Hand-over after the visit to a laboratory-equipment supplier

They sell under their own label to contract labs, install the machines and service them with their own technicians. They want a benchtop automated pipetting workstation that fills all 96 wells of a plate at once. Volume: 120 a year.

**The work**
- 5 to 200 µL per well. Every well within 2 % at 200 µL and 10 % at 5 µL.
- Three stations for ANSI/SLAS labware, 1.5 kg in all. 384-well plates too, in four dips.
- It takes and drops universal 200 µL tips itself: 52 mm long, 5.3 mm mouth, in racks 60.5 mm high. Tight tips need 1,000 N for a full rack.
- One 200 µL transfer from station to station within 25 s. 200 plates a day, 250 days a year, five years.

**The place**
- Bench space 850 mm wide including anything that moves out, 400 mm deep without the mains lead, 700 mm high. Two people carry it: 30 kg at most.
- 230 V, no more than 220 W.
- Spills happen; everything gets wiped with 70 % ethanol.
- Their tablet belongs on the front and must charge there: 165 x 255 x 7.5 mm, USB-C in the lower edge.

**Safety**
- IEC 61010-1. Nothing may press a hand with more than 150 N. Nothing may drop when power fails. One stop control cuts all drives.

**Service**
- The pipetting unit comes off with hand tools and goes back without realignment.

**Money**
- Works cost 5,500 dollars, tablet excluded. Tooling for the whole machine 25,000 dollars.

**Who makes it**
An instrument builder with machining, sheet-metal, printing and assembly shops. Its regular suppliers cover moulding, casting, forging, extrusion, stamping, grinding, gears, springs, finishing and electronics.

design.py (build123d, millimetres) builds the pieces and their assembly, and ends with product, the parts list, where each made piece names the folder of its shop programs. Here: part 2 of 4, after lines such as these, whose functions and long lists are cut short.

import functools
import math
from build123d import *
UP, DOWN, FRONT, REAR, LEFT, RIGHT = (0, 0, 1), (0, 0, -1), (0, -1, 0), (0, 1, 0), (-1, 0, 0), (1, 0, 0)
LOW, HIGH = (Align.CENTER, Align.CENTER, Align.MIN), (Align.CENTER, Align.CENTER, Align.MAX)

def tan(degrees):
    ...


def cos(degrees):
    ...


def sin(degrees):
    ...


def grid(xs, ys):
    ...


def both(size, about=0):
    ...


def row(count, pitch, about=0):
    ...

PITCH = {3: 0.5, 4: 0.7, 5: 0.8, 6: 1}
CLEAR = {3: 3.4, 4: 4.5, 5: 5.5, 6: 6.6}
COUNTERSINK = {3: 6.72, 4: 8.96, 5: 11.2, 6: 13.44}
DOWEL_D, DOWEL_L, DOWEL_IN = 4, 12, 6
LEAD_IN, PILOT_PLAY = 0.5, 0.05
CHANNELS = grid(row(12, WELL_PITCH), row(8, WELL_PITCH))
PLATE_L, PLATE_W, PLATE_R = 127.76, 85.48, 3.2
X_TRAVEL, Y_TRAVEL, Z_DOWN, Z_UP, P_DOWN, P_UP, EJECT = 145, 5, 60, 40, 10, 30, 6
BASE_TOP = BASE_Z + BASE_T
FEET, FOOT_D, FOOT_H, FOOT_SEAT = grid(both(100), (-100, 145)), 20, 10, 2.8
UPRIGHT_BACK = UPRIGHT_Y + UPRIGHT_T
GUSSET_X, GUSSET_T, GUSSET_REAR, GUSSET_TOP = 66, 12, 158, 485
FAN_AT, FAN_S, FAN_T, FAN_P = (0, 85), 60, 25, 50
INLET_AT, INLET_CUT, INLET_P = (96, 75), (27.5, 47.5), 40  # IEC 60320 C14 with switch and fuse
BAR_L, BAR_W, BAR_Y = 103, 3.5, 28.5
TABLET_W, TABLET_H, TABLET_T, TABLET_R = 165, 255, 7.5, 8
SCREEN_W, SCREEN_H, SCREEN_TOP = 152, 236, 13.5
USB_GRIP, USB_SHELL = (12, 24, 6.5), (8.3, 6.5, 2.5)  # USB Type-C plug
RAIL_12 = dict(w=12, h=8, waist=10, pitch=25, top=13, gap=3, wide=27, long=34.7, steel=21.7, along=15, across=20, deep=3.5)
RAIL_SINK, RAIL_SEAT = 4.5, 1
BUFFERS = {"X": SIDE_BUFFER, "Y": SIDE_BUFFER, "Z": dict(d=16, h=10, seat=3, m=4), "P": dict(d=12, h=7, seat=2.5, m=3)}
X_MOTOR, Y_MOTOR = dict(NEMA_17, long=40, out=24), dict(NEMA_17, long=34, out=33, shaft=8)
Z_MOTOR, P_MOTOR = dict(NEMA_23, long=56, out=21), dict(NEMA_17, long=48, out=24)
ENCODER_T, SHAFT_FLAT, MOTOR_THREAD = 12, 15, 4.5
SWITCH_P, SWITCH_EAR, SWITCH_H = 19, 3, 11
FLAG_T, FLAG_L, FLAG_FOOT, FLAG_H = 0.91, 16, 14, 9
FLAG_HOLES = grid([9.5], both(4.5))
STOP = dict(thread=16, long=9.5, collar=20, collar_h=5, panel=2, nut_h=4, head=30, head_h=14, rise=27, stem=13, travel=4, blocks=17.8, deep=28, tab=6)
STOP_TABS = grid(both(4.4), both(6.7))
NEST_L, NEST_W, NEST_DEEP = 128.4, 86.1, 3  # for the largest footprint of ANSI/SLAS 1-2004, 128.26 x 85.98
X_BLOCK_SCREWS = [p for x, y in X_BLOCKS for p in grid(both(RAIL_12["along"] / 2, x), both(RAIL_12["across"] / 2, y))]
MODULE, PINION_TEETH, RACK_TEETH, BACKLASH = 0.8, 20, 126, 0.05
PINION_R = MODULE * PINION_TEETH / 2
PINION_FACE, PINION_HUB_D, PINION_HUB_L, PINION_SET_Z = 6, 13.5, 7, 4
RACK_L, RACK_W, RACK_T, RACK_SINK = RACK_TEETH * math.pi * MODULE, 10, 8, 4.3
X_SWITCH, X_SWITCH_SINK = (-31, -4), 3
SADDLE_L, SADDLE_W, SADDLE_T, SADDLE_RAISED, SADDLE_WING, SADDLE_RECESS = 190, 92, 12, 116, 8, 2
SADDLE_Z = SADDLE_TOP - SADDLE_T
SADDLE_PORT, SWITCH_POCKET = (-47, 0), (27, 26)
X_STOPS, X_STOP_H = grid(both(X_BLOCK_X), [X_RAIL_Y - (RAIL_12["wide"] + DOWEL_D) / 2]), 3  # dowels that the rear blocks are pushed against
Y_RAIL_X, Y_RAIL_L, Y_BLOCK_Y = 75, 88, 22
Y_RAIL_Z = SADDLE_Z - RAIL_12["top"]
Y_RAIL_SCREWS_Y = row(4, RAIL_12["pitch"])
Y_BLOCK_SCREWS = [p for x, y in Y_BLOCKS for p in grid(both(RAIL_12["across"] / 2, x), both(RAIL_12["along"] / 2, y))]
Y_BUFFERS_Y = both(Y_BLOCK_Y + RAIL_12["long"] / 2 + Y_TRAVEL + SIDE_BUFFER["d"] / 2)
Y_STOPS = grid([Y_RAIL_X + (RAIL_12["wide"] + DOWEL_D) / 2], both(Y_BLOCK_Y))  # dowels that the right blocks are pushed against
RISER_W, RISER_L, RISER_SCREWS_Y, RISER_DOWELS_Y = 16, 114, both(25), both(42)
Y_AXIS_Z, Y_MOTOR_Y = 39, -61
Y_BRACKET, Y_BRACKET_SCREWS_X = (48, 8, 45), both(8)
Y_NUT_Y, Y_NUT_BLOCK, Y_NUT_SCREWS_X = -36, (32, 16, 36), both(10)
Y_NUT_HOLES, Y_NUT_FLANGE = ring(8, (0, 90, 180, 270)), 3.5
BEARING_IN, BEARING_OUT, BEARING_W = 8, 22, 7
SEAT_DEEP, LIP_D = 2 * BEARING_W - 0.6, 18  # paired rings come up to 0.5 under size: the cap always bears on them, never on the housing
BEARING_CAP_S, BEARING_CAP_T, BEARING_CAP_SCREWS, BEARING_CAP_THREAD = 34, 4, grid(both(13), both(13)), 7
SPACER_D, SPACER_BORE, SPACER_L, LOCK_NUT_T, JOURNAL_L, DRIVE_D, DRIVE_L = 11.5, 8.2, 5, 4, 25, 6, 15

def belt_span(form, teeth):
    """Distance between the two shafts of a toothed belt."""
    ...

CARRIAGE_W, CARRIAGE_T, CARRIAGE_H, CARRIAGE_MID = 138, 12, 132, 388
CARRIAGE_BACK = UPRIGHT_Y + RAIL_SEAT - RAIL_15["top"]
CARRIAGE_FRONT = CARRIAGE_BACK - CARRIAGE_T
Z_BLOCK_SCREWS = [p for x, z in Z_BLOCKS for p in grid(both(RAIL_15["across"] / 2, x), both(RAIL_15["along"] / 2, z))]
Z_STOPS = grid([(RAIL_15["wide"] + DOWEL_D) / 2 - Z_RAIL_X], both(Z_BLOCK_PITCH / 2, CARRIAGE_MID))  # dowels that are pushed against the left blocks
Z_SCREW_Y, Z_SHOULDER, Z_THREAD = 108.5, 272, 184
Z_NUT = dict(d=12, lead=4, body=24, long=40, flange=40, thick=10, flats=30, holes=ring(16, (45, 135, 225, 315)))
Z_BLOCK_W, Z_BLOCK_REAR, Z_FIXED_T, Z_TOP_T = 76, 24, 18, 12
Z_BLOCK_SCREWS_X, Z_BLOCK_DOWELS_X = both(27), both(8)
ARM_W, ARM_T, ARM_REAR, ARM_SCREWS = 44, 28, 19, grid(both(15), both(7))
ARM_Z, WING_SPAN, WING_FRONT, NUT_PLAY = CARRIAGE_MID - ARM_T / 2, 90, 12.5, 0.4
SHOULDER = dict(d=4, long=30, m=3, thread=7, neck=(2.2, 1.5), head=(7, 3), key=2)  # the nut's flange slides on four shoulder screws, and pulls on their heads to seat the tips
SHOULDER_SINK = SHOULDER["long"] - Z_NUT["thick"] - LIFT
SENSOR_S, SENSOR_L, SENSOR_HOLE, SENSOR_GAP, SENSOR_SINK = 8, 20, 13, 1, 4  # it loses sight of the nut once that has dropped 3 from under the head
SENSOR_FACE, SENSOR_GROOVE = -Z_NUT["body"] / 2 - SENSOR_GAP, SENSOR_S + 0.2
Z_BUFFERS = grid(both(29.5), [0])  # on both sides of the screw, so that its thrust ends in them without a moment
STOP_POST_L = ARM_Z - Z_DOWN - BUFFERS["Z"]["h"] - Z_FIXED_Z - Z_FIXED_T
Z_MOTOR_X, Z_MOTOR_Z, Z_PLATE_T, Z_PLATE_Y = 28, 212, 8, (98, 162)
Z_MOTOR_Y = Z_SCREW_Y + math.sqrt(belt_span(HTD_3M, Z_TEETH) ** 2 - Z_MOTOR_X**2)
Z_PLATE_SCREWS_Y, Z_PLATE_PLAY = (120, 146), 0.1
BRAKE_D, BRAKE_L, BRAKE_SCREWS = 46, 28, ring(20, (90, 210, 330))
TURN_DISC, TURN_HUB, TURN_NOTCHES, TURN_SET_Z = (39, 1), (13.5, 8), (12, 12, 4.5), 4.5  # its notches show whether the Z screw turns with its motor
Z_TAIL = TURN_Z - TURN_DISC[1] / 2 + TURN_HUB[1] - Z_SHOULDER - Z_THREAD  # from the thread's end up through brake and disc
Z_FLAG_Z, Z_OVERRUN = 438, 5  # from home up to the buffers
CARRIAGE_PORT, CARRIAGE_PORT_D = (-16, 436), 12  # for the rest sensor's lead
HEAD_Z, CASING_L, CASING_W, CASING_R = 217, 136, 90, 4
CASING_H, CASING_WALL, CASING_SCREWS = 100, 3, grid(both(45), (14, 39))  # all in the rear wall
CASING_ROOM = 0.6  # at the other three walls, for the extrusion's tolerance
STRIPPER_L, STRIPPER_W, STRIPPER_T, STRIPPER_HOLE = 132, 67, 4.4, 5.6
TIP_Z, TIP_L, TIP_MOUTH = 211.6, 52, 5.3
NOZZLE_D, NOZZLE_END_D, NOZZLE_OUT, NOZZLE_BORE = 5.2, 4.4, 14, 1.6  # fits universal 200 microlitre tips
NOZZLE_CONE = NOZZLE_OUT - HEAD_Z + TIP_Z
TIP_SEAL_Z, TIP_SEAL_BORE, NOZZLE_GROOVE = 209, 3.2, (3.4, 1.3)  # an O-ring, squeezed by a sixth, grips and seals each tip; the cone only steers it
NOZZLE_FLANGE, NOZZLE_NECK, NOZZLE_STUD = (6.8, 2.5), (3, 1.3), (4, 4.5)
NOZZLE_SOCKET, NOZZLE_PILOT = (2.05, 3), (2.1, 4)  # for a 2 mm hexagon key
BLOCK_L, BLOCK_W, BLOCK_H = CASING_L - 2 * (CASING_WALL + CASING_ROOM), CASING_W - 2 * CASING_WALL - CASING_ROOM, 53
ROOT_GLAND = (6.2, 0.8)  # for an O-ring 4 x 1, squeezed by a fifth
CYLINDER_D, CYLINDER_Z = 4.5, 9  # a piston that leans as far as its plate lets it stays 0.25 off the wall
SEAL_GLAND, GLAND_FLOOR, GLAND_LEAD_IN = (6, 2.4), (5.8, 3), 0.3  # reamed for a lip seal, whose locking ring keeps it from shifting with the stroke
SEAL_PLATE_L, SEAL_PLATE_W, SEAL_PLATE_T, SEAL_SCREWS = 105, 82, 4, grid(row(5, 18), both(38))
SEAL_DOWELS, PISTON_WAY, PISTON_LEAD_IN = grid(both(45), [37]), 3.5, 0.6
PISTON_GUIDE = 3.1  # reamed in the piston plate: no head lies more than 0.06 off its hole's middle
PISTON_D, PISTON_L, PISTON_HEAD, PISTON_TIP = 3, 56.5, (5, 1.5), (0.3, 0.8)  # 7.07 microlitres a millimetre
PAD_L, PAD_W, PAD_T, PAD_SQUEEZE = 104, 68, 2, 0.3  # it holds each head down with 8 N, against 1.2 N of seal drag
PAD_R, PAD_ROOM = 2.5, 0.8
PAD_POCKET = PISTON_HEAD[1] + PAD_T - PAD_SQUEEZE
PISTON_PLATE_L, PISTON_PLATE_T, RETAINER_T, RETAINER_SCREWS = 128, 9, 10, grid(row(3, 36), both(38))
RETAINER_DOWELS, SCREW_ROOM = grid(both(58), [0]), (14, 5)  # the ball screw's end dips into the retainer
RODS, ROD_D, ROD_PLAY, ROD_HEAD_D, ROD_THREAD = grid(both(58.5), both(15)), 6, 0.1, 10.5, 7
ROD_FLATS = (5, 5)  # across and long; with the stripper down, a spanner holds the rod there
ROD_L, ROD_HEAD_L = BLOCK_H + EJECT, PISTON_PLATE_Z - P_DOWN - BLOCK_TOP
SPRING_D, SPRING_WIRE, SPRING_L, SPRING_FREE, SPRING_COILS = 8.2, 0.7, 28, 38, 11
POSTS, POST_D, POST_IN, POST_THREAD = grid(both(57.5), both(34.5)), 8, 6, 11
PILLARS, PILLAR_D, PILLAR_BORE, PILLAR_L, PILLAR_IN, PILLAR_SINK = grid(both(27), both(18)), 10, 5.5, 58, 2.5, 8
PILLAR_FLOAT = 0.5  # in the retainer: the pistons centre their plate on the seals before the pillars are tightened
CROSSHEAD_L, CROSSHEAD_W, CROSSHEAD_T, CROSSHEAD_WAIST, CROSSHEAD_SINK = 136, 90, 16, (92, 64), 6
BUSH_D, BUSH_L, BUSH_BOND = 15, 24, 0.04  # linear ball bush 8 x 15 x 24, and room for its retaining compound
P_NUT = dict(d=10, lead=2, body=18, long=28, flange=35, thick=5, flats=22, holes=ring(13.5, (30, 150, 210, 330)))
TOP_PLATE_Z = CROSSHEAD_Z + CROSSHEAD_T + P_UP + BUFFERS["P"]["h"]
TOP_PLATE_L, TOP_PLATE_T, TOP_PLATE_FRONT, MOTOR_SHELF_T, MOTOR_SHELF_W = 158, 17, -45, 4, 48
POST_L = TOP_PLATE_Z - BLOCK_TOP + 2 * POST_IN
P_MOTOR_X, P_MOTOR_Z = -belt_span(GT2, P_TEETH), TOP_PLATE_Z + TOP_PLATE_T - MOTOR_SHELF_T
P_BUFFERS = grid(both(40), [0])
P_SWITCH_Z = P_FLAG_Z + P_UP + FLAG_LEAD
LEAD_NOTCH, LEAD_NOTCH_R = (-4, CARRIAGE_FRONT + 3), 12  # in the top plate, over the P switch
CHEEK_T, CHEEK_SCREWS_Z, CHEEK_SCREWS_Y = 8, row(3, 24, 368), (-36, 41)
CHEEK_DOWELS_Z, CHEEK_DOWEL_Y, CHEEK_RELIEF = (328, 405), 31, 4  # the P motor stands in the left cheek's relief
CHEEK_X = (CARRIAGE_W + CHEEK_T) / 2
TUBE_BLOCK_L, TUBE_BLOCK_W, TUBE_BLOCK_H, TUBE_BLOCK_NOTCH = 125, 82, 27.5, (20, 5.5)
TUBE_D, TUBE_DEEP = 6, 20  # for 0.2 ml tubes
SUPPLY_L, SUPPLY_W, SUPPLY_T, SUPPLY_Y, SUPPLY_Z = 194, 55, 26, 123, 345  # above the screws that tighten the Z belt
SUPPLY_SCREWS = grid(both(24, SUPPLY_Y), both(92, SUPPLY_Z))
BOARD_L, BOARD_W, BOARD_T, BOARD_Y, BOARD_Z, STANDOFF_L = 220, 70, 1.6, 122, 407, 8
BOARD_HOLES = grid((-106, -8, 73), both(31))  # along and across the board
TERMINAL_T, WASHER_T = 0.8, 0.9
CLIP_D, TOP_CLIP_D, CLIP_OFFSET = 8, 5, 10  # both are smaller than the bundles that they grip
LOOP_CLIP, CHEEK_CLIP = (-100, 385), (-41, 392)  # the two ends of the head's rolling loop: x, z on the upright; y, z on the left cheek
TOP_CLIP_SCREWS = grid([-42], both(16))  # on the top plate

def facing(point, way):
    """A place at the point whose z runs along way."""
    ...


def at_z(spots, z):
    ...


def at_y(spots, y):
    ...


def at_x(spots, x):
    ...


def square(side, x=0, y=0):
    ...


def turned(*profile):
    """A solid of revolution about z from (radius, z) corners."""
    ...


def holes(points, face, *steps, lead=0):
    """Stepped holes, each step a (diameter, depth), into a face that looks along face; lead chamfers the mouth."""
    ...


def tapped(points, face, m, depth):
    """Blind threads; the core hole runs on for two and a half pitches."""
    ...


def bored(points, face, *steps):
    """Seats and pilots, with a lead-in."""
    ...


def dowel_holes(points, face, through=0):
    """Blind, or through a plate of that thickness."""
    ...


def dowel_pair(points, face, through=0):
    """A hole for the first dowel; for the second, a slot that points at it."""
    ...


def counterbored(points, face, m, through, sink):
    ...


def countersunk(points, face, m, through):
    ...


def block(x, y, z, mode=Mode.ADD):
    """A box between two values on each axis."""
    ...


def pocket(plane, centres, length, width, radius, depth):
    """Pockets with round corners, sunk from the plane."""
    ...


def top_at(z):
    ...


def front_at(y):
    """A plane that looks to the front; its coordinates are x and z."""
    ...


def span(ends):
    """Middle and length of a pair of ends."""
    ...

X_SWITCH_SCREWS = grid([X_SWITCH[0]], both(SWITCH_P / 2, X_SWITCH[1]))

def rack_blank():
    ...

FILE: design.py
def make_rack():
    """Its pitch line lies on y = 0, its teeth point to the front."""
    with BuildPart() as rack:
        add(rack_blank())
        gap = math.pi * MODULE / 4 + BACKLASH / 2
        mouth, root = gap + 1.5 * MODULE * tan(20), gap - 1.25 * MODULE * tan(20)
        with BuildSketch():
            with GridLocations(math.pi * MODULE, 1, RACK_TEETH - 1, 1):
                Polygon((-mouth, -1.5 * MODULE), (mouth, -1.5 * MODULE), (root, 1.25 * MODULE), (-root, 1.25 * MODULE), align=None)
        extrude(amount=RACK_T, mode=Mode.SUBTRACT)
    return rack.part


def make_pinion():
    base, root, tip = PINION_R * cos(20), PINION_R - 1.25 * MODULE, PINION_R + MODULE

    def flank(r, side):
        pressure = math.acos(min(base / r, 1))
        half = (math.pi * MODULE / 4 - BACKLASH / 2) / PINION_R + tan(20) - math.radians(20) - math.tan(pressure) + pressure
        return r * math.cos(half), side * r * math.sin(half)

    radii = [base + (tip - base) * k / 4 for k in range(5)]
    with BuildPart() as pinion:
        with BuildSketch(top_at(PINION_HUB_L)):
            with BuildLine():
                for side in (-1, 1):
                    Spline(*[flank(r, side) for r in radii])
                ThreePointArc(flank(tip, -1), (tip, 0), flank(tip, 1))
                Polyline(flank(base, 1), flank(root - 0.2, 1), flank(root - 0.2, -1), flank(base, -1))
            tooth = make_face(mode=Mode.PRIVATE)
            Circle(root)
            with PolarLocations(0, PINION_TEETH):
                add(tooth)
        extrude(amount=PINION_FACE)
        Cylinder(PINION_HUB_D / 2, PINION_HUB_L, align=LOW)  # under the root circle, so that the hob runs out
        Hole(X_MOTOR["shaft"] / 2)
        holes([(PINION_HUB_D / 2, 0, PINION_SET_Z)], RIGHT, (3, PINION_HUB_D / 2))
    return pinion.part


def make_saddle():
    with BuildPart() as saddle:
        with BuildSketch():
            RectangleRounded(SADDLE_L, SADDLE_W, 3)
        extrude(amount=SADDLE_WING)
        block(both(SADDLE_RAISED / 2), both(SADDLE_W / 2), (0, SADDLE_T))
        pocket(top_at(SADDLE_RECESS), [(0, 0)], 44, 44, 5, SADDLE_RECESS)
        bored([(0, 0, SADDLE_RECESS)], DOWN, (X_MOTOR["pilot"] + PILOT_PLAY, SADDLE_T))
        pocket(top_at(SADDLE_T), [(X_SWITCH[0] + 4 - SWITCH_POCKET[0] / 2, X_SWITCH[1])], *SWITCH_POCKET, 3, X_SWITCH_SINK)
        holes(at_z([SADDLE_PORT], SADDLE_T), UP, (10, SADDLE_T))
        counterbored(at_z(square(X_MOTOR["pitch"]), SADDLE_T), UP, 3, SADDLE_T, SADDLE_T - SADDLE_RECESS - 4)
        counterbored(at_z(X_BLOCK_SCREWS, 0), DOWN, 3, SADDLE_T, 5)
        counterbored(at_z(Y_BLOCK_SCREWS, SADDLE_WING), UP, 3, SADDLE_WING, 3)
        counterbored(at_z(grid(Y_NUT_SCREWS_X, [Y_NUT_Y]), SADDLE_T), UP, 4, SADDLE_T, 4.5)
        tapped(at_z(X_SWITCH_SCREWS, SADDLE_T - X_SWITCH_SINK), UP, 3, 6)
        dowel_holes(at_z(X_STOPS, SADDLE_T), UP, SADDLE_T)
        dowel_holes(at_z(Y_STOPS, 0), DOWN, SADDLE_WING)
    return saddle.part


def make_riser():
    height = Y_RAIL_Z - BASE_TOP
    with BuildPart() as riser:
        Box(RISER_W, RISER_L, height, align=LOW)
        block((RAIL_12["w"] / 2, RISER_W / 2), both(Y_RAIL_L / 2), (height, height + RAIL_SEAT))  # the rail's shoulder
        tapped(at_z(grid([0], [*Y_RAIL_SCREWS_Y, *Y_BUFFERS_Y]), height), UP, 3, 6.5)
        tapped(at_z(grid([0], RISER_SCREWS_Y), 0), DOWN, 5, 10)
        dowel_holes(at_z(grid([0], RISER_DOWELS_Y), 0), DOWN)
    return riser.part


def make_y_bracket():
    """The motor's face lies on y = 0."""
    width, thick, height = Y_BRACKET
    axis = Y_AXIS_Z - BASE_TOP
    with BuildPart() as bracket:
        block(both(width / 2), (0, thick), (0, height))
        bored([(0, 0, axis)], FRONT, (Y_MOTOR["pilot"] + PILOT_PLAY, thick))
        counterbored(at_y(square(Y_MOTOR["pitch"], 0, axis), thick), REAR, 3, thick, 4)
        tapped(at_z(grid(Y_BRACKET_SCREWS_X, [thick / 2]), 0), DOWN, 4, 9.5)
    return bracket.part


def make_y_nut_block():
    width, thick, height = Y_NUT_BLOCK
    axis = Y_AXIS_Z - SADDLE_Z + height
    with BuildPart() as holder:
        Box(width, thick, height, align=LOW)
        bored([(0, -thick / 2, axis)], FRONT, (10.4, thick))
        holes([(x, -thick / 2, axis + z) for x, z in Y_NUT_HOLES], FRONT, (CLEAR[3], thick))
        tapped(at_z(grid(Y_NUT_SCREWS_X, [0]), height), UP, 4, 10)
        tapped(at_z(FLAG_HOLES, 0), DOWN, 3, 6)
    return holder.part


def make_flag():
    """The foot lies on z = 0, the blade in the plane x = 0."""
    with BuildPart() as flag:
        with BuildSketch(Plane.XZ) as angle:
            half = FLAG_T / 2
            Polygon((-half, 0), (FLAG_FOOT, 0), (FLAG_FOOT, FLAG_T), (half, FLAG_T), (half, FLAG_H), (-half, FLAG_H), align=None)
            fillet(angle.vertices().sort_by_distance((-half, 0, 0))[0], 2 * FLAG_T)
            fillet(angle.vertices().sort_by_distance((half, FLAG_T, 0))[0], FLAG_T)
        extrude(amount=FLAG_L / 2, both=True)
        holes(at_z(FLAG_HOLES, FLAG_T), UP, (CLEAR[3], FLAG_T))
    return flag.part


def make_tube_block():
    with BuildPart() as rack:
        with BuildSketch(top_at(NEST_DEEP)):
            RectangleRounded(TUBE_BLOCK_L, TUBE_BLOCK_W, PLATE_R)
            radius, depth = TUBE_BLOCK_NOTCH
            with Locations(*grid([0], both(TUBE_BLOCK_W / 2 + radius - depth))):  # finger grips
                Circle(radius, mode=Mode.SUBTRACT)
        extrude(amount=TUBE_BLOCK_H - NEST_DEEP)
        with BuildSketch():
            RectangleRounded(PLATE_L, PLATE_W, PLATE_R)
        extrude(amount=NEST_DEEP)
        holes(at_z(CHANNELS, TUBE_BLOCK_H), UP, (TUBE_D, TUBE_DEEP))
    return rack.part


# ---------------------------------------------------------------- Z axis


def bearing_block(thick):
    """A block on the back of the upright, about the Z screw's axis."""
    front = UPRIGHT_BACK - Z_SCREW_Y
    with BuildPart() as housing:
        block(both(Z_BLOCK_W / 2), (front, Z_BLOCK_REAR), (0, thick))
        fillet(housing.edges().filter_by(Axis.Z).group_by(Axis.Y)[-1], 10)
        tapped(at_y(grid(Z_BLOCK_SCREWS_X, [thick / 2]), front), FRONT, 5, 10)
        dowel_pair(at_y(grid(Z_BLOCK_DOWELS_X, [thick / 2]), front), FRONT)
    return housing.part


def make_fixed_block():
    with BuildPart() as housing:
        add(bearing_block(Z_FIXED_T))
        bored([(0, 0, 0)], DOWN, (BEARING_OUT, SEAT_DEEP), (LIP_D, Z_FIXED_T))
        tapped(at_z(BEARING_CAP_SCREWS, 0), DOWN, 3, BEARING_CAP_THREAD)
        tapped(at_z(Z_BUFFERS, Z_FIXED_T), UP, 4, 11)
    return housing.part


def make_brake_block():
    with BuildPart() as housing:
        add(bearing_block(Z_TOP_T))
        bored([(0, 0, Z_TOP_T)], UP, (BEARING_OUT, BEARING_W + 1.5), (LIP_D, Z_TOP_T))  # the outer ring floats between the lip and the brake
        holes(at_z(BRAKE_SCREWS, Z_TOP_T), UP, (3, Z_TOP_T))
        holes(at_z(Z_BUFFERS, Z_TOP_T), UP, (4, Z_TOP_T))
    return housing.part


def make_stop_post():
    with BuildPart() as post:
        Cylinder(BUFFERS["Z"]["d"] / 2, STOP_POST_L, align=LOW)
        Hole(CLEAR[4] / 2)
    return post.part


def make_bearing_cap():
    with BuildPart() as cap:
        with BuildSketch():
            RectangleRounded(BEARING_CAP_S, BEARING_CAP_S, 4)
        extrude(amount=BEARING_CAP_T)
        holes([(0, 0, BEARING_CAP_T)], UP, (LIP_D, BEARING_CAP_T))
        holes(at_z(BEARING_CAP_SCREWS, BEARING_CAP_T), UP, (CLEAR[3], BEARING_CAP_T))
    return cap.part


def make_bearing_spacer():
    with BuildPart() as spacer:
        Cylinder(SPACER_D / 2, SPACER_L, align=LOW)
        Hole(SPACER_BORE / 2)
    return spacer.part


def make_turn_disc():
    """The notched disc lies on z = 0, its hub points up."""
    count, length, width = TURN_NOTCHES
    with BuildPart() as disc:
        with BuildSketch():
            Circle(TURN_DISC[0] / 2)
            with PolarLocations(TURN_DISC[0] / 2, count):
                SlotOverall(length, width, mode=Mode.SUBTRACT)
        extrude(amount=TURN_DISC[1])
        Cylinder(TURN_HUB[0] / 2, TURN_HUB[1], align=LOW)
        Hole(DRIVE_D / 2)
        holes([(TURN_HUB[0] / 2, 0, TURN_SET_Z)], RIGHT, (3, TURN_HUB[0] / 2))
    return disc.part


ARM_FRONT = CARRIAGE_BACK - Z_SCREW_Y


def arm_blank():
    """About the screw's axis. It lies on the nut's flange; its wings meet the buffers."""
    with BuildPart() as arm:
        with BuildSketch() as outline:
            for width, front in ((ARM_W, ARM_FRONT), (WING_SPAN, -WING_FRONT)):
                with Locations((0, ARM_REAR)):
                    Rectangle(width, ARM_REAR - front, align=(Align.CENTER, Align.MAX))
            fillet([v for v in outline.vertices().group_by(Axis.Y)[1] if abs(v.X) < WING_SPAN / 3], 7)
            fillet([v for v in outline.vertices() if abs(v.X) > WING_SPAN / 2 - 1], 3)
        extrude(amount=ARM_T)
        bored([(0, 0, 0)], DOWN, (Z_NUT["body"] + NUT_PLAY, ARM_T))
        m, depth = SHOULDER["m"], SHOULDER_SINK + SHOULDER["thread"] + 2
        holes(at_z(Z_NUT["holes"], 0), DOWN, (SHOULDER["d"] + 0.1, SHOULDER_SINK), (m, depth), (m - PITCH[m], depth + 2.5 * PITCH[m]))
        tapped([(x, ARM_FRONT, ARM_T / 2 + z) for x, z in ARM_SCREWS], FRONT, 5, 12)
        tapped([(0, SENSOR_FACE - SENSOR_HOLE, ARM_T)], UP, 3, SENSOR_SINK + 9)
        tapped([(-WING_SPAN / 2, 0, FLAG_L / 2 + v) for _, v in FLAG_HOLES], LEFT, 3, 6)
    return arm.part


def make_nut_arm():
    with BuildPart() as arm:
        add(arm_blank())
        block(both(SENSOR_GROOVE / 2), (ARM_FRONT, 0), (ARM_T - SENSOR_SINK, ARM_T), Mode.SUBTRACT)
    return arm.part


def make_z_motor_plate():
    half = GUSSET_X - (GUSSET_T + Z_PLATE_PLAY) / 2
    with BuildPart() as plate:
        block(both(half), Z_PLATE_Y, (0, Z_PLATE_T))
        chamfer(plate.edges().filter_by(Axis.Z).group_by(Axis.Y)[0], 2)  # leads it in between the gussets
        bored([(Z_MOTOR_X, Z_MOTOR_Y, 0)], DOWN, (Z_MOTOR["pilot"] + PILOT_PLAY, Z_PLATE_T))
        holes(at_z(square(Z_MOTOR["pitch"], Z_MOTOR_X, Z_MOTOR_Y), Z_PLATE_T), UP, (4, Z_PLATE_T))
        pocket(top_at(Z_PLATE_T), [(-28, 132)], 36, 44, 8, Z_PLATE_T)  # lets the cooling air by
        for side in (-1, 1):
            tapped(at_x(grid(Z_PLATE_SCREWS_Y, [Z_PLATE_T / 2]), side * half), (side, 0, 0), 4, 9.5)
    return plate.part


def make_carriage():
    """Its front face lies on y = 0."""
    with BuildPart() as carriage:
        block(both(CARRIAGE_W / 2), (0, CARRIAGE_T), both(CARRIAGE_H / 2, CARRIAGE_MID))
        pocket(front_at(0), [(0, CARRIAGE_MID - 39)], 44, 34, 8, CARRIAGE_T)
        counterbored(at_y(Z_BLOCK_SCREWS, 0), FRONT, 3, CARRIAGE_T, 3.5)
        counterbored([(x, 0, CARRIAGE_MID + z) for x, z in ARM_SCREWS], FRONT, 5, CARRIAGE_T, 5.5)
        tapped(at_y(grid(both(SWITCH_P / 2), [P_SWITCH_Z]), 0), FRONT, 3, 6)
        holes([(u, CARRIAGE_T, Z_FLAG_Z + v) for u, v in FLAG_HOLES], REAR, (3, CARRIAGE_T))
        dowel_holes(at_y(Z_STOPS, CARRIAGE_T), REAR)
        for y, face in ((0, FRONT), (CARRIAGE_T, REAR)):  # chamfered on both sides, for the lead
            bored(at_y([CARRIAGE_PORT], y), face, (CARRIAGE_PORT_D, CARRIAGE_T))
        for side in (-1, 1):
            tapped(at_x(grid([CARRIAGE_T / 2], CHEEK_SCREWS_Z), side * CARRIAGE_W / 2), (side, 0, 0), 5, 10)
            dowel_holes(at_x(grid([CARRIAGE_T / 2], CHEEK_DOWELS_Z), side * CARRIAGE_W / 2), (side, 0, 0))
    return carriage.part


CHEEK_SCREWS = grid([CARRIAGE_FRONT + CARRIAGE_T / 2], CHEEK_SCREWS_Z)
CHEEK_DOWELS = grid([CARRIAGE_FRONT + CARRIAGE_T / 2], CHEEK_DOWELS_Z)
CHEEK_CLIP_SCREW = (CHEEK_CLIP[0] + CLIP_OFFSET, CHEEK_CLIP[1])


def cheek_blank():
    bottom = CARRIAGE_MID - CARRIAGE_H / 2
    with BuildPart() as cheek:
        with BuildSketch(Plane.YZ):
            Polygon((CARRIAGE_BACK, bottom), (CARRIAGE_BACK, TOP_PLATE_Z), (TOP_PLATE_FRONT, TOP_PLATE_Z), (TOP_PLATE_FRONT, TOP_PLATE_Z - 18), (30, bottom), align=None)
        extrude(amount=CHEEK_T / 2, both=True)
        holes(at_x(CHEEK_SCREWS, CHEEK_T / 2), RIGHT, (CLEAR[5], CHEEK_T))
        holes(at_x([CHEEK_CLIP_SCREW], CHEEK_T / 2), RIGHT, (3, CHEEK_T))
        dowel_pair(at_x(CHEEK_DOWELS, -CHEEK_T / 2), LEFT, CHEEK_T)
        dowel_holes(at_x(CHEEK_DOWELS[:1], CHEEK_T / 2), RIGHT, CHEEK_T)
        tapped(at_z(grid([0], CHEEK_SCREWS_Y), TOP_PLATE_Z), UP, 4, 10)
        dowel_holes([(0, CHEEK_DOWEL_Y, TOP_PLATE_Z)], UP)
    return cheek.part


def make_cheek():
    """Both cheeks are alike."""
    with BuildPart() as cheek:
        add(cheek_blank())
        block((-CHEEK_T / 2, CHEEK_RELIEF - CHEEK_T / 2), both(MOTOR_SHELF_W / 2), (HEAD_Z, TOP_PLATE_Z), Mode.SUBTRACT)
    return cheek.part


# ---------------------------------------------------------------- Head


def make_casing():
    with BuildPart() as casing:
        with BuildSketch():
            RectangleRounded(CASING_L, CASING_W, CASING_R)
            RectangleRounded(CASING_L - 2 * CASING_WALL, CASING_W - 2 * CASING_WALL, CASING_R - CASING_WALL, mode=Mode.SUBTRACT)
        extrude(amount=CASING_H)
        countersunk(at_y(CASING_SCREWS, CASING_W / 2), REAR, 3, CASING_WALL)
    return casing.part

def make_cylinder_block():
    flange, gland = NOZZLE_FLANGE[1], NOZZLE_FLANGE[1] + ROOT_GLAND[1]
    with BuildPart() as body:
        with BuildSketch():
            with Locations((0, CASING_ROOM / 2)):
                RectangleRounded(BLOCK_L, BLOCK_W, 2)
        extrude(amount=BLOCK_H)
        holes(at_z(CHANNELS, 0), DOWN, (NOZZLE_FLANGE[0] + 0.2, flange), (ROOT_GLAND[0], gland), (NOZZLE_STUD[0], CYLINDER_Z))
        holes(at_z(CHANNELS, BLOCK_H), UP, SEAL_GLAND, GLAND_FLOOR, (CYLINDER_D, BLOCK_H - CYLINDER_Z), lead=GLAND_LEAD_IN)
        counterbored(at_z(POSTS, 0), DOWN, 4, BLOCK_H, 5)
        bored(at_z(POSTS, BLOCK_H), UP, (POST_D + 0.02, POST_IN))
        holes(at_z(RODS, BLOCK_H), UP, (SPRING_D + 0.8, SPRING_L - EJECT), (ROD_D, BLOCK_H))
        tapped(at_z(SEAL_SCREWS, BLOCK_H), UP, 3, 7)
        dowel_holes(at_z(SEAL_DOWELS, BLOCK_H), UP)
        tapped(at_y(CASING_SCREWS, CASING_W / 2 - CASING_WALL), REAR, 3, 6)
    return body.part


def make_nozzle():
    """z = 0 is the underside of the cylinder block."""
    flange = NOZZLE_FLANGE[1]
    neck = flange + NOZZLE_NECK[1]
    top = neck + NOZZLE_STUD[1]
    bore, stud = NOZZLE_BORE / 2, NOZZLE_STUD[0] / 2
    with BuildPart() as nozzle:
        add(turned((bore, -NOZZLE_OUT), (NOZZLE_END_D / 2 - 0.3, -NOZZLE_OUT), (NOZZLE_END_D / 2, 0.3 - NOZZLE_OUT), (NOZZLE_D / 2, NOZZLE_CONE - NOZZLE_OUT), (NOZZLE_D / 2, 0),
                   (NOZZLE_FLANGE[0] / 2, 0), (NOZZLE_FLANGE[0] / 2, flange), (NOZZLE_NECK[0] / 2, flange), (NOZZLE_NECK[0] / 2, neck), (stud, neck), (stud, top - 0.4), (stud - 0.4, top), (bore, top)))
        with BuildSketch(top_at(TIP_SEAL_Z - HEAD_Z)):
            Circle(NOZZLE_D)
            Circle(NOZZLE_GROOVE[0] / 2, mode=Mode.SUBTRACT)
        extrude(amount=NOZZLE_GROOVE[1] / 2, both=True, mode=Mode.SUBTRACT)
        holes([(0, 0, -NOZZLE_OUT)], DOWN, NOZZLE_PILOT)
        with BuildSketch(top_at(-NOZZLE_OUT)):
            RegularPolygon(NOZZLE_SOCKET[0] / 2, 6, major_radius=False)
        extrude(amount=NOZZLE_SOCKET[1], mode=Mode.SUBTRACT)
    return nozzle.part


def make_seal_plate():
    with BuildPart() as plate:
        with BuildSketch():
            RectangleRounded(SEAL_PLATE_L, SEAL_PLATE_W, 2)
        extrude(amount=SEAL_PLATE_T)
        holes(at_z(CHANNELS, SEAL_PLATE_T), UP, (PISTON_WAY, SEAL_PLATE_T), lead=PISTON_LEAD_IN)
        dowel_pair(at_z(SEAL_DOWELS, 0), DOWN, SEAL_PLATE_T)
        holes(at_z(SEAL_SCREWS, SEAL_PLATE_T), UP, (CLEAR[3], SEAL_PLATE_T))
    return plate.part


def make_piston():
    """z = 0 is the underside of its head."""
    r, head = PISTON_D / 2, PISTON_HEAD[0] / 2
    with BuildPart() as piston:
        add(turned((0, -PISTON_L), (r - PISTON_TIP[0], -PISTON_L), (r, PISTON_TIP[1] - PISTON_L), (r, 0), (head, 0), (head, PISTON_HEAD[1]), (0, PISTON_HEAD[1])))
    return piston.part


def slide_plate(thick):
    """A plate that passes the four posts."""
    with BuildPart() as plate:
        with BuildSketch():
            RectangleRounded(PISTON_PLATE_L, SEAL_PLATE_W, 3)
        extrude(amount=thick)
        holes(at_z(POSTS, thick), UP, (POST_D + 0.8, thick))
    return plate.part


def make_piston_plate():
    with BuildPart() as plate:
        add(slide_plate(PISTON_PLATE_T))
        pocket(top_at(PISTON_PLATE_T), [(0, 0)], PAD_L + 2 * PAD_ROOM, PAD_W + 2 * PAD_ROOM, PAD_R + PAD_ROOM, PAD_POCKET)  # all heads lie on one floor
        holes(at_z(CHANNELS, PISTON_PLATE_T), UP, (PISTON_GUIDE, PISTON_PLATE_T))
        holes(at_z(RETAINER_SCREWS, PISTON_PLATE_T), UP, (3, PISTON_PLATE_T))
        dowel_holes(at_z(RETAINER_DOWELS, PISTON_PLATE_T), UP, PISTON_PLATE_T)
    return plate.part


def make_piston_pad():
    with BuildPart() as pad:
        with BuildSketch():
            RectangleRounded(PAD_L, PAD_W, PAD_R)
        extrude(amount=PAD_T)
    return pad.part


def make_retainer():
    with BuildPart() as plate:
        add(slide_plate(RETAINER_T))
        holes(at_z(RETAINER_SCREWS, RETAINER_T), UP, (CLEAR[3], RETAINER_T))
        bored(at_z(PILLARS, RETAINER_T), UP, (PILLAR_D + PILLAR_FLOAT, PILLAR_IN), (4, RETAINER_T))
        holes([(0, 0, RETAINER_T)], UP, SCREW_ROOM)
        dowel_pair(at_z(RETAINER_DOWELS, 0), DOWN)
    return plate.part


def make_pillar():
    with BuildPart() as pillar:
        Cylinder(PILLAR_D / 2, PILLAR_L, align=LOW)
        Hole(PILLAR_BORE / 2)
    return pillar.part


def make_crosshead():
    with BuildPart() as crosshead:
        with BuildSketch() as outline:
            RectangleRounded(CROSSHEAD_L, CROSSHEAD_W, 10)
            with Locations(*grid([0], both(CROSSHEAD_WAIST[1] / 2 + 20))):
                RectangleRounded(CROSSHEAD_WAIST[0], 40, 10, mode=Mode.SUBTRACT)
        extrude(amount=CROSSHEAD_T)
        bored([(0, 0, CROSSHEAD_T)], UP, (P_NUT["flange"] + 1, CROSSHEAD_SINK), (P_NUT["body"] + 0.1, CROSSHEAD_T))
        holes(at_z(P_NUT["holes"], CROSSHEAD_T), UP, (4, CROSSHEAD_T))
        bored(at_z(POSTS, CROSSHEAD_T), UP, (BUSH_D + BUSH_BOND, CROSSHEAD_T))
        counterbored(at_z(PILLARS, CROSSHEAD_T), UP, 4, CROSSHEAD_T, PILLAR_SINK)
        bored(at_z(PILLARS, 0), DOWN, (PILLAR_D + PILOT_PLAY, PILLAR_IN))
        tapped([(u, CROSSHEAD_WAIST[1] / 2, CROSSHEAD_T / 2 + v) for u, v in FLAG_HOLES], REAR, 3, 6)
    return crosshead.part


def make_post():
    with BuildPart() as post:
        Cylinder(POST_D / 2, POST_L, align=LOW)
        chamfer(post.edges().filter_by(GeomType.CIRCLE), LEAD_IN)
        tapped([(0, 0, 0)], DOWN, 4, POST_THREAD)
        tapped([(0, 0, POST_L)], UP, 4, POST_THREAD)
    return post.part


def make_top_plate():
    half, shelf, notch = TOP_PLATE_L / 2, P_MOTOR_X - P_MOTOR["side"] / 2, CHEEK_RELIEF - CHEEK_X - CHEEK_T / 2
    with BuildPart() as plate:
        with BuildSketch() as outline:
            middle, width = span((TOP_PLATE_FRONT, CARRIAGE_FRONT))
            with Locations((0, middle)):
                Rectangle(2 * half, width)
            Rectangle(-shelf, MOTOR_SHELF_W, align=(Align.MAX, Align.CENTER))
            fillet(outline.vertices(), 5)
            with Locations(LEAD_NOTCH):
                Circle(LEAD_NOTCH_R, mode=Mode.SUBTRACT)
        extrude(amount=TOP_PLATE_T)
        block((shelf - 1, -half - 0.5), both(MOTOR_SHELF_W), (0, TOP_PLATE_T - MOTOR_SHELF_T), Mode.SUBTRACT)
        pocket(top_at(TOP_PLATE_T - MOTOR_SHELF_T), [(notch - 10, 0)], 20, MOTOR_SHELF_W, 6, TOP_PLATE_T)
        with BuildSketch():  # the motor slides here to tighten the belt
            with Locations((P_MOTOR_X, 0)):
                SlotOverall(P_MOTOR["pilot"] + 2.2, P_MOTOR["pilot"] + 0.2)
            with Locations(*square(P_MOTOR["pitch"], P_MOTOR_X)):
                SlotOverall(CLEAR[3] + 2, CLEAR[3])
        extrude(amount=TOP_PLATE_T, mode=Mode.SUBTRACT)
        bored([(0, 0, TOP_PLATE_T)], UP, (BEARING_OUT, SEAT_DEEP), (LIP_D, TOP_PLATE_T))
        tapped(at_z(BEARING_CAP_SCREWS, TOP_PLATE_T), UP, 3, BEARING_CAP_THREAD)
        counterbored(at_z(POSTS, TOP_PLATE_T), UP, 4, TOP_PLATE_T, 4.5)
        bored(at_z(POSTS, 0), DOWN, (POST_D + 0.02, POST_IN))
        holes(at_z(grid(both(CHEEK_X), CHEEK_SCREWS_Y), TOP_PLATE_T), UP, (CLEAR[4], TOP_PLATE_T))
        dowel_pair(at_z(grid(both(CHEEK_X), [CHEEK_DOWEL_Y]), 0), DOWN)
        tapped(at_z(P_BUFFERS, 0), DOWN, 3, 6.5)
        tapped(at_z(TOP_CLIP_SCREWS, TOP_PLATE_T), UP, 3, 7)
    return plate.part


def make_stripper():
    with BuildPart() as plate:
        with BuildSketch():
            RectangleRounded(STRIPPER_L, STRIPPER_W, 2)
        extrude(amount=STRIPPER_T)
        holes(at_z(CHANNELS, 0), DOWN, (STRIPPER_HOLE, STRIPPER_T))  # the outer rows break through the long edges
        countersunk(at_z(RODS, 0), DOWN, 3, STRIPPER_T)
    return plate.part


def make_ejector_rod():
    r, head = (ROD_D - ROD_PLAY) / 2, ROD_HEAD_D / 2
    with BuildPart() as rod:
        add(turned((0, 0), (r - 0.3, 0), (r, 0.3), (r, ROD_L), (head, ROD_L), (head, ROD_L + ROD_HEAD_L), (0, ROD_L + ROD_HEAD_L)))
        tapped([(0, 0, 0)], DOWN, 3, ROD_THREAD)
        across, length = ROD_FLATS
        for side in (-1, 1):
            block(both(ROD_D), (side * across / 2, side * ROD_D), (0, length), Mode.SUBTRACT)
    return rod.part


def make_ejector_spring():
    with BuildPart() as spring:
        Cylinder(SPRING_D / 2, SPRING_L, align=LOW)
        Hole(SPRING_D / 2 - SPRING_WIRE)
    return spring.part


def make_controller_board():
    with BuildPart() as board:
        Box(BOARD_L, BOARD_W, BOARD_T, align=LOW)
        holes(at_z(BOARD_HOLES, BOARD_T), UP, (3.2, BOARD_T))
    return board.part


# ---------------------------------------------------------------- Bought parts


@functools.cache
def make_screw(standard, m, length):
    """Hexagon socket screws: ISO 4762 cap, ISO 7380 button, ISO 10642 countersunk, ISO 4026 set."""
    r, tip = m / 2, 0.12 * m
    head = {3: 5.5, 4: 7, 5: 8.5, 6: 10}[m] / 2
    crown, key = {
        "ISO4762": ([(r, 0), (head, 0), (head, 0.9 * m), (0.9 * head, m), (0, m)], {3: 2.5, 4: 3, 5: 4, 6: 5}),
        "ISO7380": ([(r, 0), (0.95 * m, 0), (0.95 * m, 0.08 * m), (0.85 * m, 0.24 * m), (0.66 * m, 0.43 * m), (0.42 * m, 0.55 * m), (0, 0.55 * m)], {3: 2, 4: 2.5}),
        "ISO10642": ([(r, r - COUNTERSINK[m] / 2), (COUNTERSINK[m] / 2, 0), (0, 0)], {3: 2, 5: 3, 6: 4}),
        "ISO4026": ([(r, 0), (0, 0)], {3: 1.5}),
    }[standard]
    with BuildPart() as screw:
        add(turned((0, -length), (r - tip, -length), (r, tip - length), *crown))
        with BuildSketch(top_at(crown[-1][1])):
            RegularPolygon(key[m] / 2, 6, major_radius=False)
        extrude(amount=-0.45 * m, mode=Mode.SUBTRACT)
    return screw.part


def make_shoulder_screw():
    """The shoulder seats on z = 0, the thread points down."""
    r, core, (neck, neck_l), (head, head_h) = SHOULDER["d"] / 2, SHOULDER["m"] / 2, SHOULDER["neck"], SHOULDER["head"]
    end, top = -SHOULDER["thread"], SHOULDER["long"]
    with BuildPart() as screw:
        add(turned((0, end), (core - 0.3, end), (core, end + 0.3), (core, -neck_l), (neck / 2, -neck_l), (neck / 2, 0), (r, 0), (r, top), (head / 2, top), (head / 2, top + head_h), (0, top + head_h)))
        with BuildSketch(top_at(top + head_h)):
            RegularPolygon(SHOULDER["key"] / 2, 6, major_radius=False)
        extrude(amount=-head_h / 2, mode=Mode.SUBTRACT)
    return screw.part


def make_nut(m, across, height):
    with BuildPart() as nut:
        with BuildSketch():
            RegularPolygon(across / 2, 6, major_radius=False)
            Circle(m / 2, mode=Mode.SUBTRACT)
        extrude(amount=height)
    return nut.part


def make_fan_nut():
    """ISO 10511 M4, with its nylon collar."""
    with BuildPart() as nut:
        add(make_nut(4, 7, 3.2))
        add(turned((2, 3.2), (3.3, 3.2), (3.3, 4.5), (2.8, 5), (2, 5)))
    return nut.part


def make_sleeve(inside, outside, z0, z1):
    """Inserts, bushes and the rings of bearings."""
    with BuildPart() as sleeve:
        add(turned((inside / 2, z0), (outside / 2, z0), (outside / 2, z1), (inside / 2, z1)))
    return sleeve.part


def make_dowel():
    with BuildPart() as pin:
        Cylinder(DOWEL_D / 2, DOWEL_L, align=LOW)
        chamfer(pin.edges().filter_by(GeomType.CIRCLE), 0.4)
    return pin.part


def make_o_ring(bore):
    with BuildPart() as seal:
        Torus(bore / 2 + 0.5, 0.5)
    return seal.part


def make_lip_seal():
    """Its heel lies under z = 0."""
    r, lip, length = SEAL_GLAND[0] / 2, PISTON_D / 2, SEAL_GLAND[1]
    with BuildPart() as seal:
        add(turned((lip + 0.1, 0), (r, 0), (r, -length), (r - 0.4, -length), (r - 0.4, -0.8), (lip + 0.45, -0.8), (lip + 0.3, 0.2 - length), (lip - 0.04, 0.2 - length), (lip - 0.04, 0.7 - length), (lip + 0.1, -0.8)))
    return seal.part


def make_foot():
    with BuildPart() as foot:
        add(turned((2.15, 0), (FOOT_D / 2, 0), (8.5, -FOOT_H), (4.5, -FOOT_H), (4.5, -FOOT_SEAT), (2.15, -FOOT_SEAT)))
    return foot.part


def make_buffer(size):
    hole, room = size["m"] / 2 + 0.1, size["m"]
    with BuildPart() as buffer:
        add(turned((hole, 0), (size["d"] / 2, 0), (size["d"] / 2, size["h"]), (room, size["h"]), (room, size["seat"]), (hole, size["seat"])))
    return buffer.part


def rail_bar(size, length, play):
    w, n, h = size["w"] / 2 + play, size["waist"] / 2 + play, size["h"]
    half = [(w, -play), (w, 0.45 * h), (n, 0.58 * h), (n, 0.68 * h), (w, 0.8 * h), (w, h + play)]
    with BuildPart() as bar:
        with BuildSketch(Plane.YZ):
            Polygon(*half, *[(-y, z) for y, z in half[::-1]], align=None)
        extrude(amount=length / 2, both=True)
    return bar.part


def make_rail(size, length, count):
    with BuildPart() as rail:
        add(rail_bar(size, length, 0))
        holes(at_z(grid(row(count, size["pitch"]), [0]), size["h"]), UP, (6, RAIL_SINK), (3.5, size["h"]))
    return rail.part


def block_holes(size):
    return grid(both(size["along"] / 2), both(size["across"] / 2))


def make_rail_block(size):
    with BuildPart() as carriage:
        block(both(size["steel"] / 2), both(size["wide"] / 2), (size["gap"], size["top"]))
        block(both(size["long"] / 2), both(size["wide"] / 2 - 0.4), (size["gap"], size["top"] - 0.5))  # end caps with wipers
        add(rail_bar(size, size["long"], 0.05), mode=Mode.SUBTRACT)
        holes(at_z(block_holes(size), size["top"]), UP, (3, size["deep"]))
    return carriage.part


def motor_slice(motor, z0, z1, relieved=True):
    with BuildPart() as piece:
        block(both(motor["side"] / 2), both(motor["side"] / 2), (z0, z1))
        chamfer(piece.edges().filter_by(Axis.Z), 4)
        if relieved and motor["relief"]:
            with BuildSketch(top_at(z0)):
                with PolarLocations(motor["pitch"] / math.sqrt(2) + 5, 4, 45):
                    SlotCenterToCenter(10, 2 * motor["relief"])
            extrude(amount=z1 - z0, mode=Mode.SUBTRACT)
    return piece.part


def make_motor_caps(motor):
    """The flange's face lies on z = 0, the leads' socket looks along -y."""
    with BuildPart() as caps:
        add(motor_slice(motor, -motor["front"], 0, relieved=False))
        add(motor_slice(motor, -motor["long"], motor["rear"] - motor["long"]))
        Cylinder(motor["pilot"] / 2, motor["boss"], align=LOW)
        holes([(0, 0, motor["boss"])], UP, (motor["shaft"] + 0.1, motor["boss"] + motor["front"]))
        holes(at_z(square(motor["pitch"]), 0), UP, (motor["hole"], motor["front"] if motor["relief"] else MOTOR_THREAD))
        block(both(7), (-motor["side"] / 2 - 4, 0), (1.5 - motor["long"], 7.5 - motor["long"]))
    return caps.part


def make_motor_stator(motor):
    with BuildPart() as stator:
        add(motor_slice(motor, motor["rear"] - motor["long"], -motor["front"]))
        Hole(0.3 * motor["side"])
    return stator.part


def make_motor_rotor(motor, flat=True):
    with BuildPart() as rotor:
        r, core, low, high = motor["shaft"] / 2, 0.3 * motor["side"] - 0.15, motor["rear"] + 0.5 - motor["long"], -motor["front"] - 0.5
        add(turned((0, low), (core, low), (core, high), (r, high), (r, motor["out"] - 0.4), (r - 0.4, motor["out"]), (0, motor["out"])))
        if flat:
            block((r - 0.5, r), both(r), (motor["out"] - SHAFT_FLAT, motor["out"]), Mode.SUBTRACT)
    return rotor.part


def make_motor_encoder(motor):
    with BuildPart() as encoder:
        with Locations((0, 0, -motor["long"])):
            Cylinder(19, ENCODER_T, align=HIGH)
        block(both(7), (-23, 0), (3 - ENCODER_T - motor["long"], -3 - motor["long"]))
    return encoder.part


def make_lead_nut():
    """Tr8 x 8; the flange seats on z = 0, the barrel points along z."""
    with BuildPart() as nut:
        add(turned((4, -5), (5.1, -5), (5.1, -Y_NUT_FLANGE), (11, -Y_NUT_FLANGE), (11, 0), (5.1, 0), (5.1, 10), (4, 10)))
        holes(at_z(Y_NUT_HOLES, 0), UP, (3, Y_NUT_FLANGE))
    return nut.part


def make_ball_screw(nut, thread, brake_end=False):
    """The shoulder for the fixed bearings lies on z = 0, the drive end below it; ends machined to drawing."""
    r, journal, drive, end = nut["d"] / 2, BEARING_IN / 2, DRIVE_D / 2, -JOURNAL_L - DRIVE_L
    far = [(journal, thread), (journal, thread + 10), (drive, thread + 10), (drive, thread + Z_TAIL), (0, thread + Z_TAIL)] if brake_end else [(0, thread)]
    with BuildPart() as screw:
        add(turned((0, end), (drive - 0.4, end), (drive, end + 0.4), (drive, -JOURNAL_L), (journal, -JOURNAL_L), (journal, 0), (r, 0), (r, thread), *far))
        block((drive - 0.5, drive), both(drive), (end, -JOURNAL_L - 0.5), Mode.SUBTRACT)
        if brake_end:
            block((drive - 0.5, drive), both(drive), (thread + 11, thread + Z_TAIL), Mode.SUBTRACT)
    return screw.part


def make_ball_nut(nut):
    """The flange seats with its face on z = 0, the body points along z."""
    with BuildPart() as body:
        Cylinder(nut["flange"] / 2, nut["thick"], align=HIGH)
        Box(nut["flange"], nut["flats"], nut["thick"], align=HIGH, mode=Mode.INTERSECT)
        Cylinder(nut["body"] / 2, nut["long"] - nut["thick"], align=LOW)
        Hole(nut["d"] / 2)
        holes(at_z(nut["holes"], 0), UP, (CLEAR[4], nut["thick"]))
    return body.part


def pulley_hub(bore):
    return bore + 10


def make_pulley(form, teeth, bore):
    """The hub's end lies on z = 0; the set screw points along x."""
    r = teeth * form["pitch"] / (2 * math.pi) - form["land"]
    mouth, floor, depth = form["groove"]
    start = form["hub"] + form["flange"]
    with BuildPart() as pulley:
        with BuildSketch(top_at(start)):
            Circle(r)
            with PolarLocations(r, teeth):
                Polygon((-depth, -floor / 2), (0.1, -mouth / 2), (0.1, mouth / 2), (-depth, floor / 2), align=None, mode=Mode.SUBTRACT)
        extrude(amount=form["face"])
        with Locations((0, 0, form["hub"]), (0, 0, start + form["face"])):
            Cylinder(r + 2, form["flange"], align=LOW)
        Cylinder(pulley_hub(bore) / 2, form["hub"], align=LOW)
        Hole(bore / 2)
        holes([(pulley_hub(bore) / 2, 0, form["hub"] / 2)], RIGHT, (3, pulley_hub(bore) / 2))
    return pulley.part


def make_belt(form, teeth):
    """Round the screw's pulley at the origin and the motor's on the x axis."""
    centres = belt_span(form, teeth)
    r1, r2 = [n * form["pitch"] / (2 * math.pi) for n in teeth[:2]]
    lean = math.degrees(math.asin((r1 - r2) / centres))
    with BuildPart() as belt:
        with BuildSketch():
            for out, mode in ((form["back"], Mode.ADD), (-form["land"], Mode.SUBTRACT)):
                a, b = [(x + (r + out) * sin(lean), (r + out) * cos(lean)) for x, r in ((0, r1), (centres, r2))]
                with BuildLine():
                    Line(a, b)
                    ThreePointArc(b, (centres + r2 + out, 0), (b[0], -b[1]))
                    Line((b[0], -b[1]), (a[0], -a[1]))
                    ThreePointArc((a[0], -a[1]), (-r1 - out, 0), a)
                make_face(mode=mode)
            half = [(u, -form["land"] - depth) for u, depth in form["tooth"]]
            run = centres * cos(lean)
            for side in (0, 1):  # the teeth of the two free runs
                start = Pos(r1 * sin(lean), (1 - 2 * side) * r1 * cos(lean)) * Rot(0, 0, (2 * side - 1) * lean)
                with Locations(*[start * Pos(s, 0) * Rot(0, 0, 180 * side) for s in row(int((run - 14) / form["pitch"]), form["pitch"], run / 2)]):
                    Polygon(*[(-u, h) for u, h in half[::-1]], *half, (half[-1][0], 0), (-half[-1][0], 0), align=None)
        extrude(amount=form["wide"] / 2, both=True)
    return belt.part


def make_brake_body():
    """Flange, sleeves, armature and coil; it bolts down on z = 0."""
    with BuildPart() as body:
        Cylinder(BRAKE_D / 2, BRAKE_L, align=LOW)
        with Locations((0, 0, 3)):
            Cylinder(BRAKE_D / 2, 4, align=LOW, mode=Mode.SUBTRACT)
        with Locations(*at_z(BRAKE_SCREWS, 0)):
            Cylinder(2.5, BRAKE_L, align=LOW)
        Hole(6)
        holes(at_z(BRAKE_SCREWS, BRAKE_L), UP, (3.2, BRAKE_L))
    return body.part


def make_brake_disc():
    with BuildPart() as disc:
        add(turned((0, 3), (16.5, 3), (16.5, 7), (5.25, 7), (5.25, 11), (0, 11)))
        with BuildSketch():  # D bore
            Circle(DRIVE_D / 2)
            with Locations((DRIVE_D - 0.5, 0)):
                Rectangle(DRIVE_D, DRIVE_D, mode=Mode.SUBTRACT)
        extrude(amount=11, mode=Mode.SUBTRACT)
    return disc.part


def make_home_switch():
    """It stands on z = 0; the flag passes along y."""
    with BuildPart() as switch:
        with BuildSketch():
            SlotOverall(SWITCH_P + 6, 6.4)
        extrude(amount=SWITCH_EAR)
        Box(12.6, 6.4, SWITCH_H, align=LOW)
        block(both(1.6), both(4), (2, SWITCH_H), Mode.SUBTRACT)
        holes(at_z(grid(both(SWITCH_P / 2), [0]), SWITCH_EAR), UP, (3.3, SWITCH_EAR))
    return switch.part


def make_rest_sensor():
    """It lies on z = 0, and looks along y from y = 0."""
    with BuildPart() as sensor:
        block(both(SENSOR_S / 2), (-SENSOR_L, 0), (0, SENSOR_S))
        holes([(0, -SENSOR_HOLE, SENSOR_S)], UP, (3.2, SENSOR_S))
    return sensor.part


def make_stop_body():
    """The collar seats on the panel at z = 0."""
    with BuildPart() as body:
        Cylinder(STOP["collar"] / 2, STOP["collar_h"], align=LOW)
        fillet(body.edges().group_by(Axis.Z)[-1], 1.2)
        Cylinder(STOP["thread"] / 2, STOP["long"], align=HIGH)
        holes([(0, 0, STOP["collar_h"])], UP, (STOP["stem"] + 0.2, STOP["travel"] + 1))
    return body.part


def make_stop_head():
    with BuildPart() as head:
        with Locations((0, 0, STOP["rise"])):
            Cylinder(STOP["head"] / 2, STOP["head_h"], align=HIGH)
        fillet(head.edges().group_by(Axis.Z)[-1], STOP["head_h"] / 2)
        fillet(head.edges().group_by(Axis.Z)[0], 1.5)
        with Locations((0, 0, STOP["collar_h"] - 1)):
            Cylinder(STOP["stem"] / 2, STOP["rise"] - STOP["collar_h"], align=LOW)
    return head.part


def make_stop_nut():
    with BuildPart() as nut:
        with BuildSketch(top_at(-STOP["panel"])):
            Circle(STOP["collar"] / 2)
            Circle(STOP["thread"] / 2, mode=Mode.SUBTRACT)
            with PolarLocations(STOP["collar"] / 2, 12):
                Circle(1, mode=Mode.SUBTRACT)
        extrude(amount=-STOP["nut_h"])
    return nut.part


def make_stop_contacts():
    with BuildPart() as contacts:
        with BuildSketch(top_at(-STOP["long"])):  # the coupling on the body's end
            RectangleRounded(STOP["collar"], STOP["collar"], 2)
        extrude(amount=-6)
        block(both(STOP["blocks"] / 2), both(STOP["blocks"] / 2), (-STOP["deep"], -STOP["long"]))
        with Locations(*at_z(STOP_TABS, -STOP["deep"])):
            Box(2.8, 0.5, STOP["tab"], align=HIGH)
    return contacts.part


def make_clip(bore):
    """Screwed down at the origin; the leads run along y, CLIP_OFFSET to the side."""
    with BuildPart() as clip:
        with BuildSketch(Plane.XZ):
            with Locations((CLIP_OFFSET, bore / 2 + 1)):
                Circle(bore / 2 + 1)
            with Locations((-4.5, 0)):
                Rectangle(CLIP_OFFSET + 4.5, 2, align=(Align.MIN, Align.MIN))
            with Locations((CLIP_OFFSET, bore / 2 + 1)):
                Circle(bore / 2, mode=Mode.SUBTRACT)
        extrude(amount=4.5, both=True)
        holes([(0, 0, 2)], UP, (3.4, 2))
    return clip.part


def make_supply():
    """Its mounting plate lies on z = 0; mains terminals at -x, 24 V at +x."""
    with BuildPart() as supply:
        Box(SUPPLY_L, SUPPLY_W, 2, align=LOW)
        Box(SUPPLY_L - 40, SUPPLY_W, SUPPLY_T, align=LOW)
        Box(SUPPLY_L - 16, 32, 16, align=LOW)
        holes([(x, y, 16) for x, y in grid(both(SUPPLY_L / 2 - 14), row(3, 9.5))], UP, (6, 3))
        holes([(z - SUPPLY_Z, y - SUPPLY_Y, 2) for y, z in SUPPLY_SCREWS], UP, (CLEAR[3], 2))
    return supply.part


def make_standoff():
    with BuildPart() as standoff:
        with BuildSketch():
            RegularPolygon(5.5 / 2, 6, major_radius=False)
        extrude(amount=STANDOFF_L)
        Cylinder(1.5, 6, align=HIGH)
        holes([(0, 0, STANDOFF_L)], UP, (3, 6))
    return standoff.part


def make_inlet():
    """The panel's outer face lies on z = 0."""
    with BuildPart() as inlet:
        with BuildSketch():
            RectangleRounded(32, 56, 3)
            SlotOverall(INLET_P + 9, 12)
        extrude(amount=3)
        with BuildSketch():
            RectangleRounded(INLET_CUT[0] - 0.4, INLET_CUT[1] - 0.4, 2)
        extrude(amount=-20)
        pocket(top_at(3), [(0, -12)], 24.5, 16.5, 2, 16)
        for x, y in ((-7, -13), (7, -13), (0, -9)):  # the three pins
            block(both(1, x), both(2, y), (-13, 0))
        block(both(9), (10, 21), (3, 6))  # rocker
        block(both(11), (-1, 6), (3, 4))  # fuse drawer
        for x in row(3, 8):  # tabs
            block(both(2.4, x), both(0.4, 10), (-28, -20))
        holes(at_z(grid(both(INLET_P / 2), [0]), 3), UP, (CLEAR[3], 3))
    return inlet.part


def make_ring_terminal():
    with BuildPart() as terminal:
        Cylinder(4, TERMINAL_T, align=LOW)
        block((0, 9), both(2), (0, TERMINAL_T))
        with Locations(facing((8, 0, 2), RIGHT)):
            Cylinder(2, 8, align=LOW)
        Hole(2.15)
    return terminal.part


def make_fan_frame():
    with BuildPart() as frame:
        with BuildSketch(top_at(0), top_at(FAN_T - 4)):
            RectangleRounded(FAN_S, FAN_S, 4)
        extrude(amount=4)
        Cylinder(FAN_S / 2, FAN_T, align=LOW)
        with Locations(*square(FAN_P)):
            Cylinder(4, FAN_T, align=LOW)
            Hole(2.15)
        Hole(FAN_S / 2 - 1.5)
        Cylinder(15.5, 3, align=LOW)
        with PolarLocations(22, 3, 90):
            Box(14, 3, 3, align=LOW)
    return frame.part


def make_fan_rotor():
    with BuildPart() as rotor:
        with Locations((0, 0, 3)):
            Cylinder(15.5, FAN_T - 4, align=LOW)
        with Locations(*[Rot(0, 0, 360 * k / 7) * Pos(20, 0, 14) * Rot(40, 0, 0) for k in range(7)]):
            Box(13, 17, 1)
    return rotor.part


def make_tablet():
    """Its back lies on z = 0, its lower edge on y = 0."""
    with BuildPart() as tablet:
        with BuildSketch():
            RectangleRounded(TABLET_W, TABLET_H, TABLET_R, align=(Align.CENTER, Align.MIN))
        extrude(amount=TABLET_T)
        fillet(tablet.edges().group_by(Axis.Z)[0], 1.5)
        pocket(top_at(TABLET_T), [(0, TABLET_H - SCREEN_TOP - SCREEN_H / 2)], SCREEN_W, SCREEN_H, 1, 0.7)
        block(both(USB_SHELL[0] / 2 + 0.05), (0, USB_SHELL[1] + 0.3), both(USB_SHELL[2] / 2 + 0.05, TABLET_T / 2), Mode.SUBTRACT)
    return tablet.part


def make_screen():
    with BuildPart() as screen:
        with BuildSketch(top_at(TABLET_T)):
            with Locations((0, TABLET_H - SCREEN_TOP - SCREEN_H / 2)):
                RectangleRounded(SCREEN_W, SCREEN_H, 1)
        extrude(amount=-0.7)
    return screen.part


def make_usb_plug():
    with BuildPart() as plug:
        block(both(USB_GRIP[0] / 2), (-USB_GRIP[1], 0), both(USB_GRIP[2] / 2))
        with BuildSketch(Plane.XZ):
            SlotOverall(USB_SHELL[0], USB_SHELL[2])
        extrude(amount=-USB_SHELL[1])
        chamfer(plug.edges().group_by(Axis.Y)[-1], 0.3)
    return plug.part


def make_lamp_strip():
    with BuildPart() as strip:
        Box(BAR_L + 6, 8, 2, align=HIGH)
    return strip.part


def make_tip():
    """z = 0 is its mouth."""
    seat, mouth = NOZZLE_CONE - 0.3, TIP_MOUTH / 2
    with BuildPart() as tip:
        add(turned((mouth, 0), (3.7, 0), (3.7, -3.5), (3.05, -3.5), (2.75, -20.5), (1.7, -24), (0.5, -TIP_L), (0.25, -TIP_L), (1.35, -24), (2.15, -20.5), (mouth - (NOZZLE_D - NOZZLE_END_D) / 2, -seat)))
    return tip.part


def labware_foot():
    with BuildSketch() as outline:
        RectangleRounded(PLATE_L, PLATE_W, PLATE_R)
    extrude(outline.sketch, amount=NEST_DEEP - 0.5)
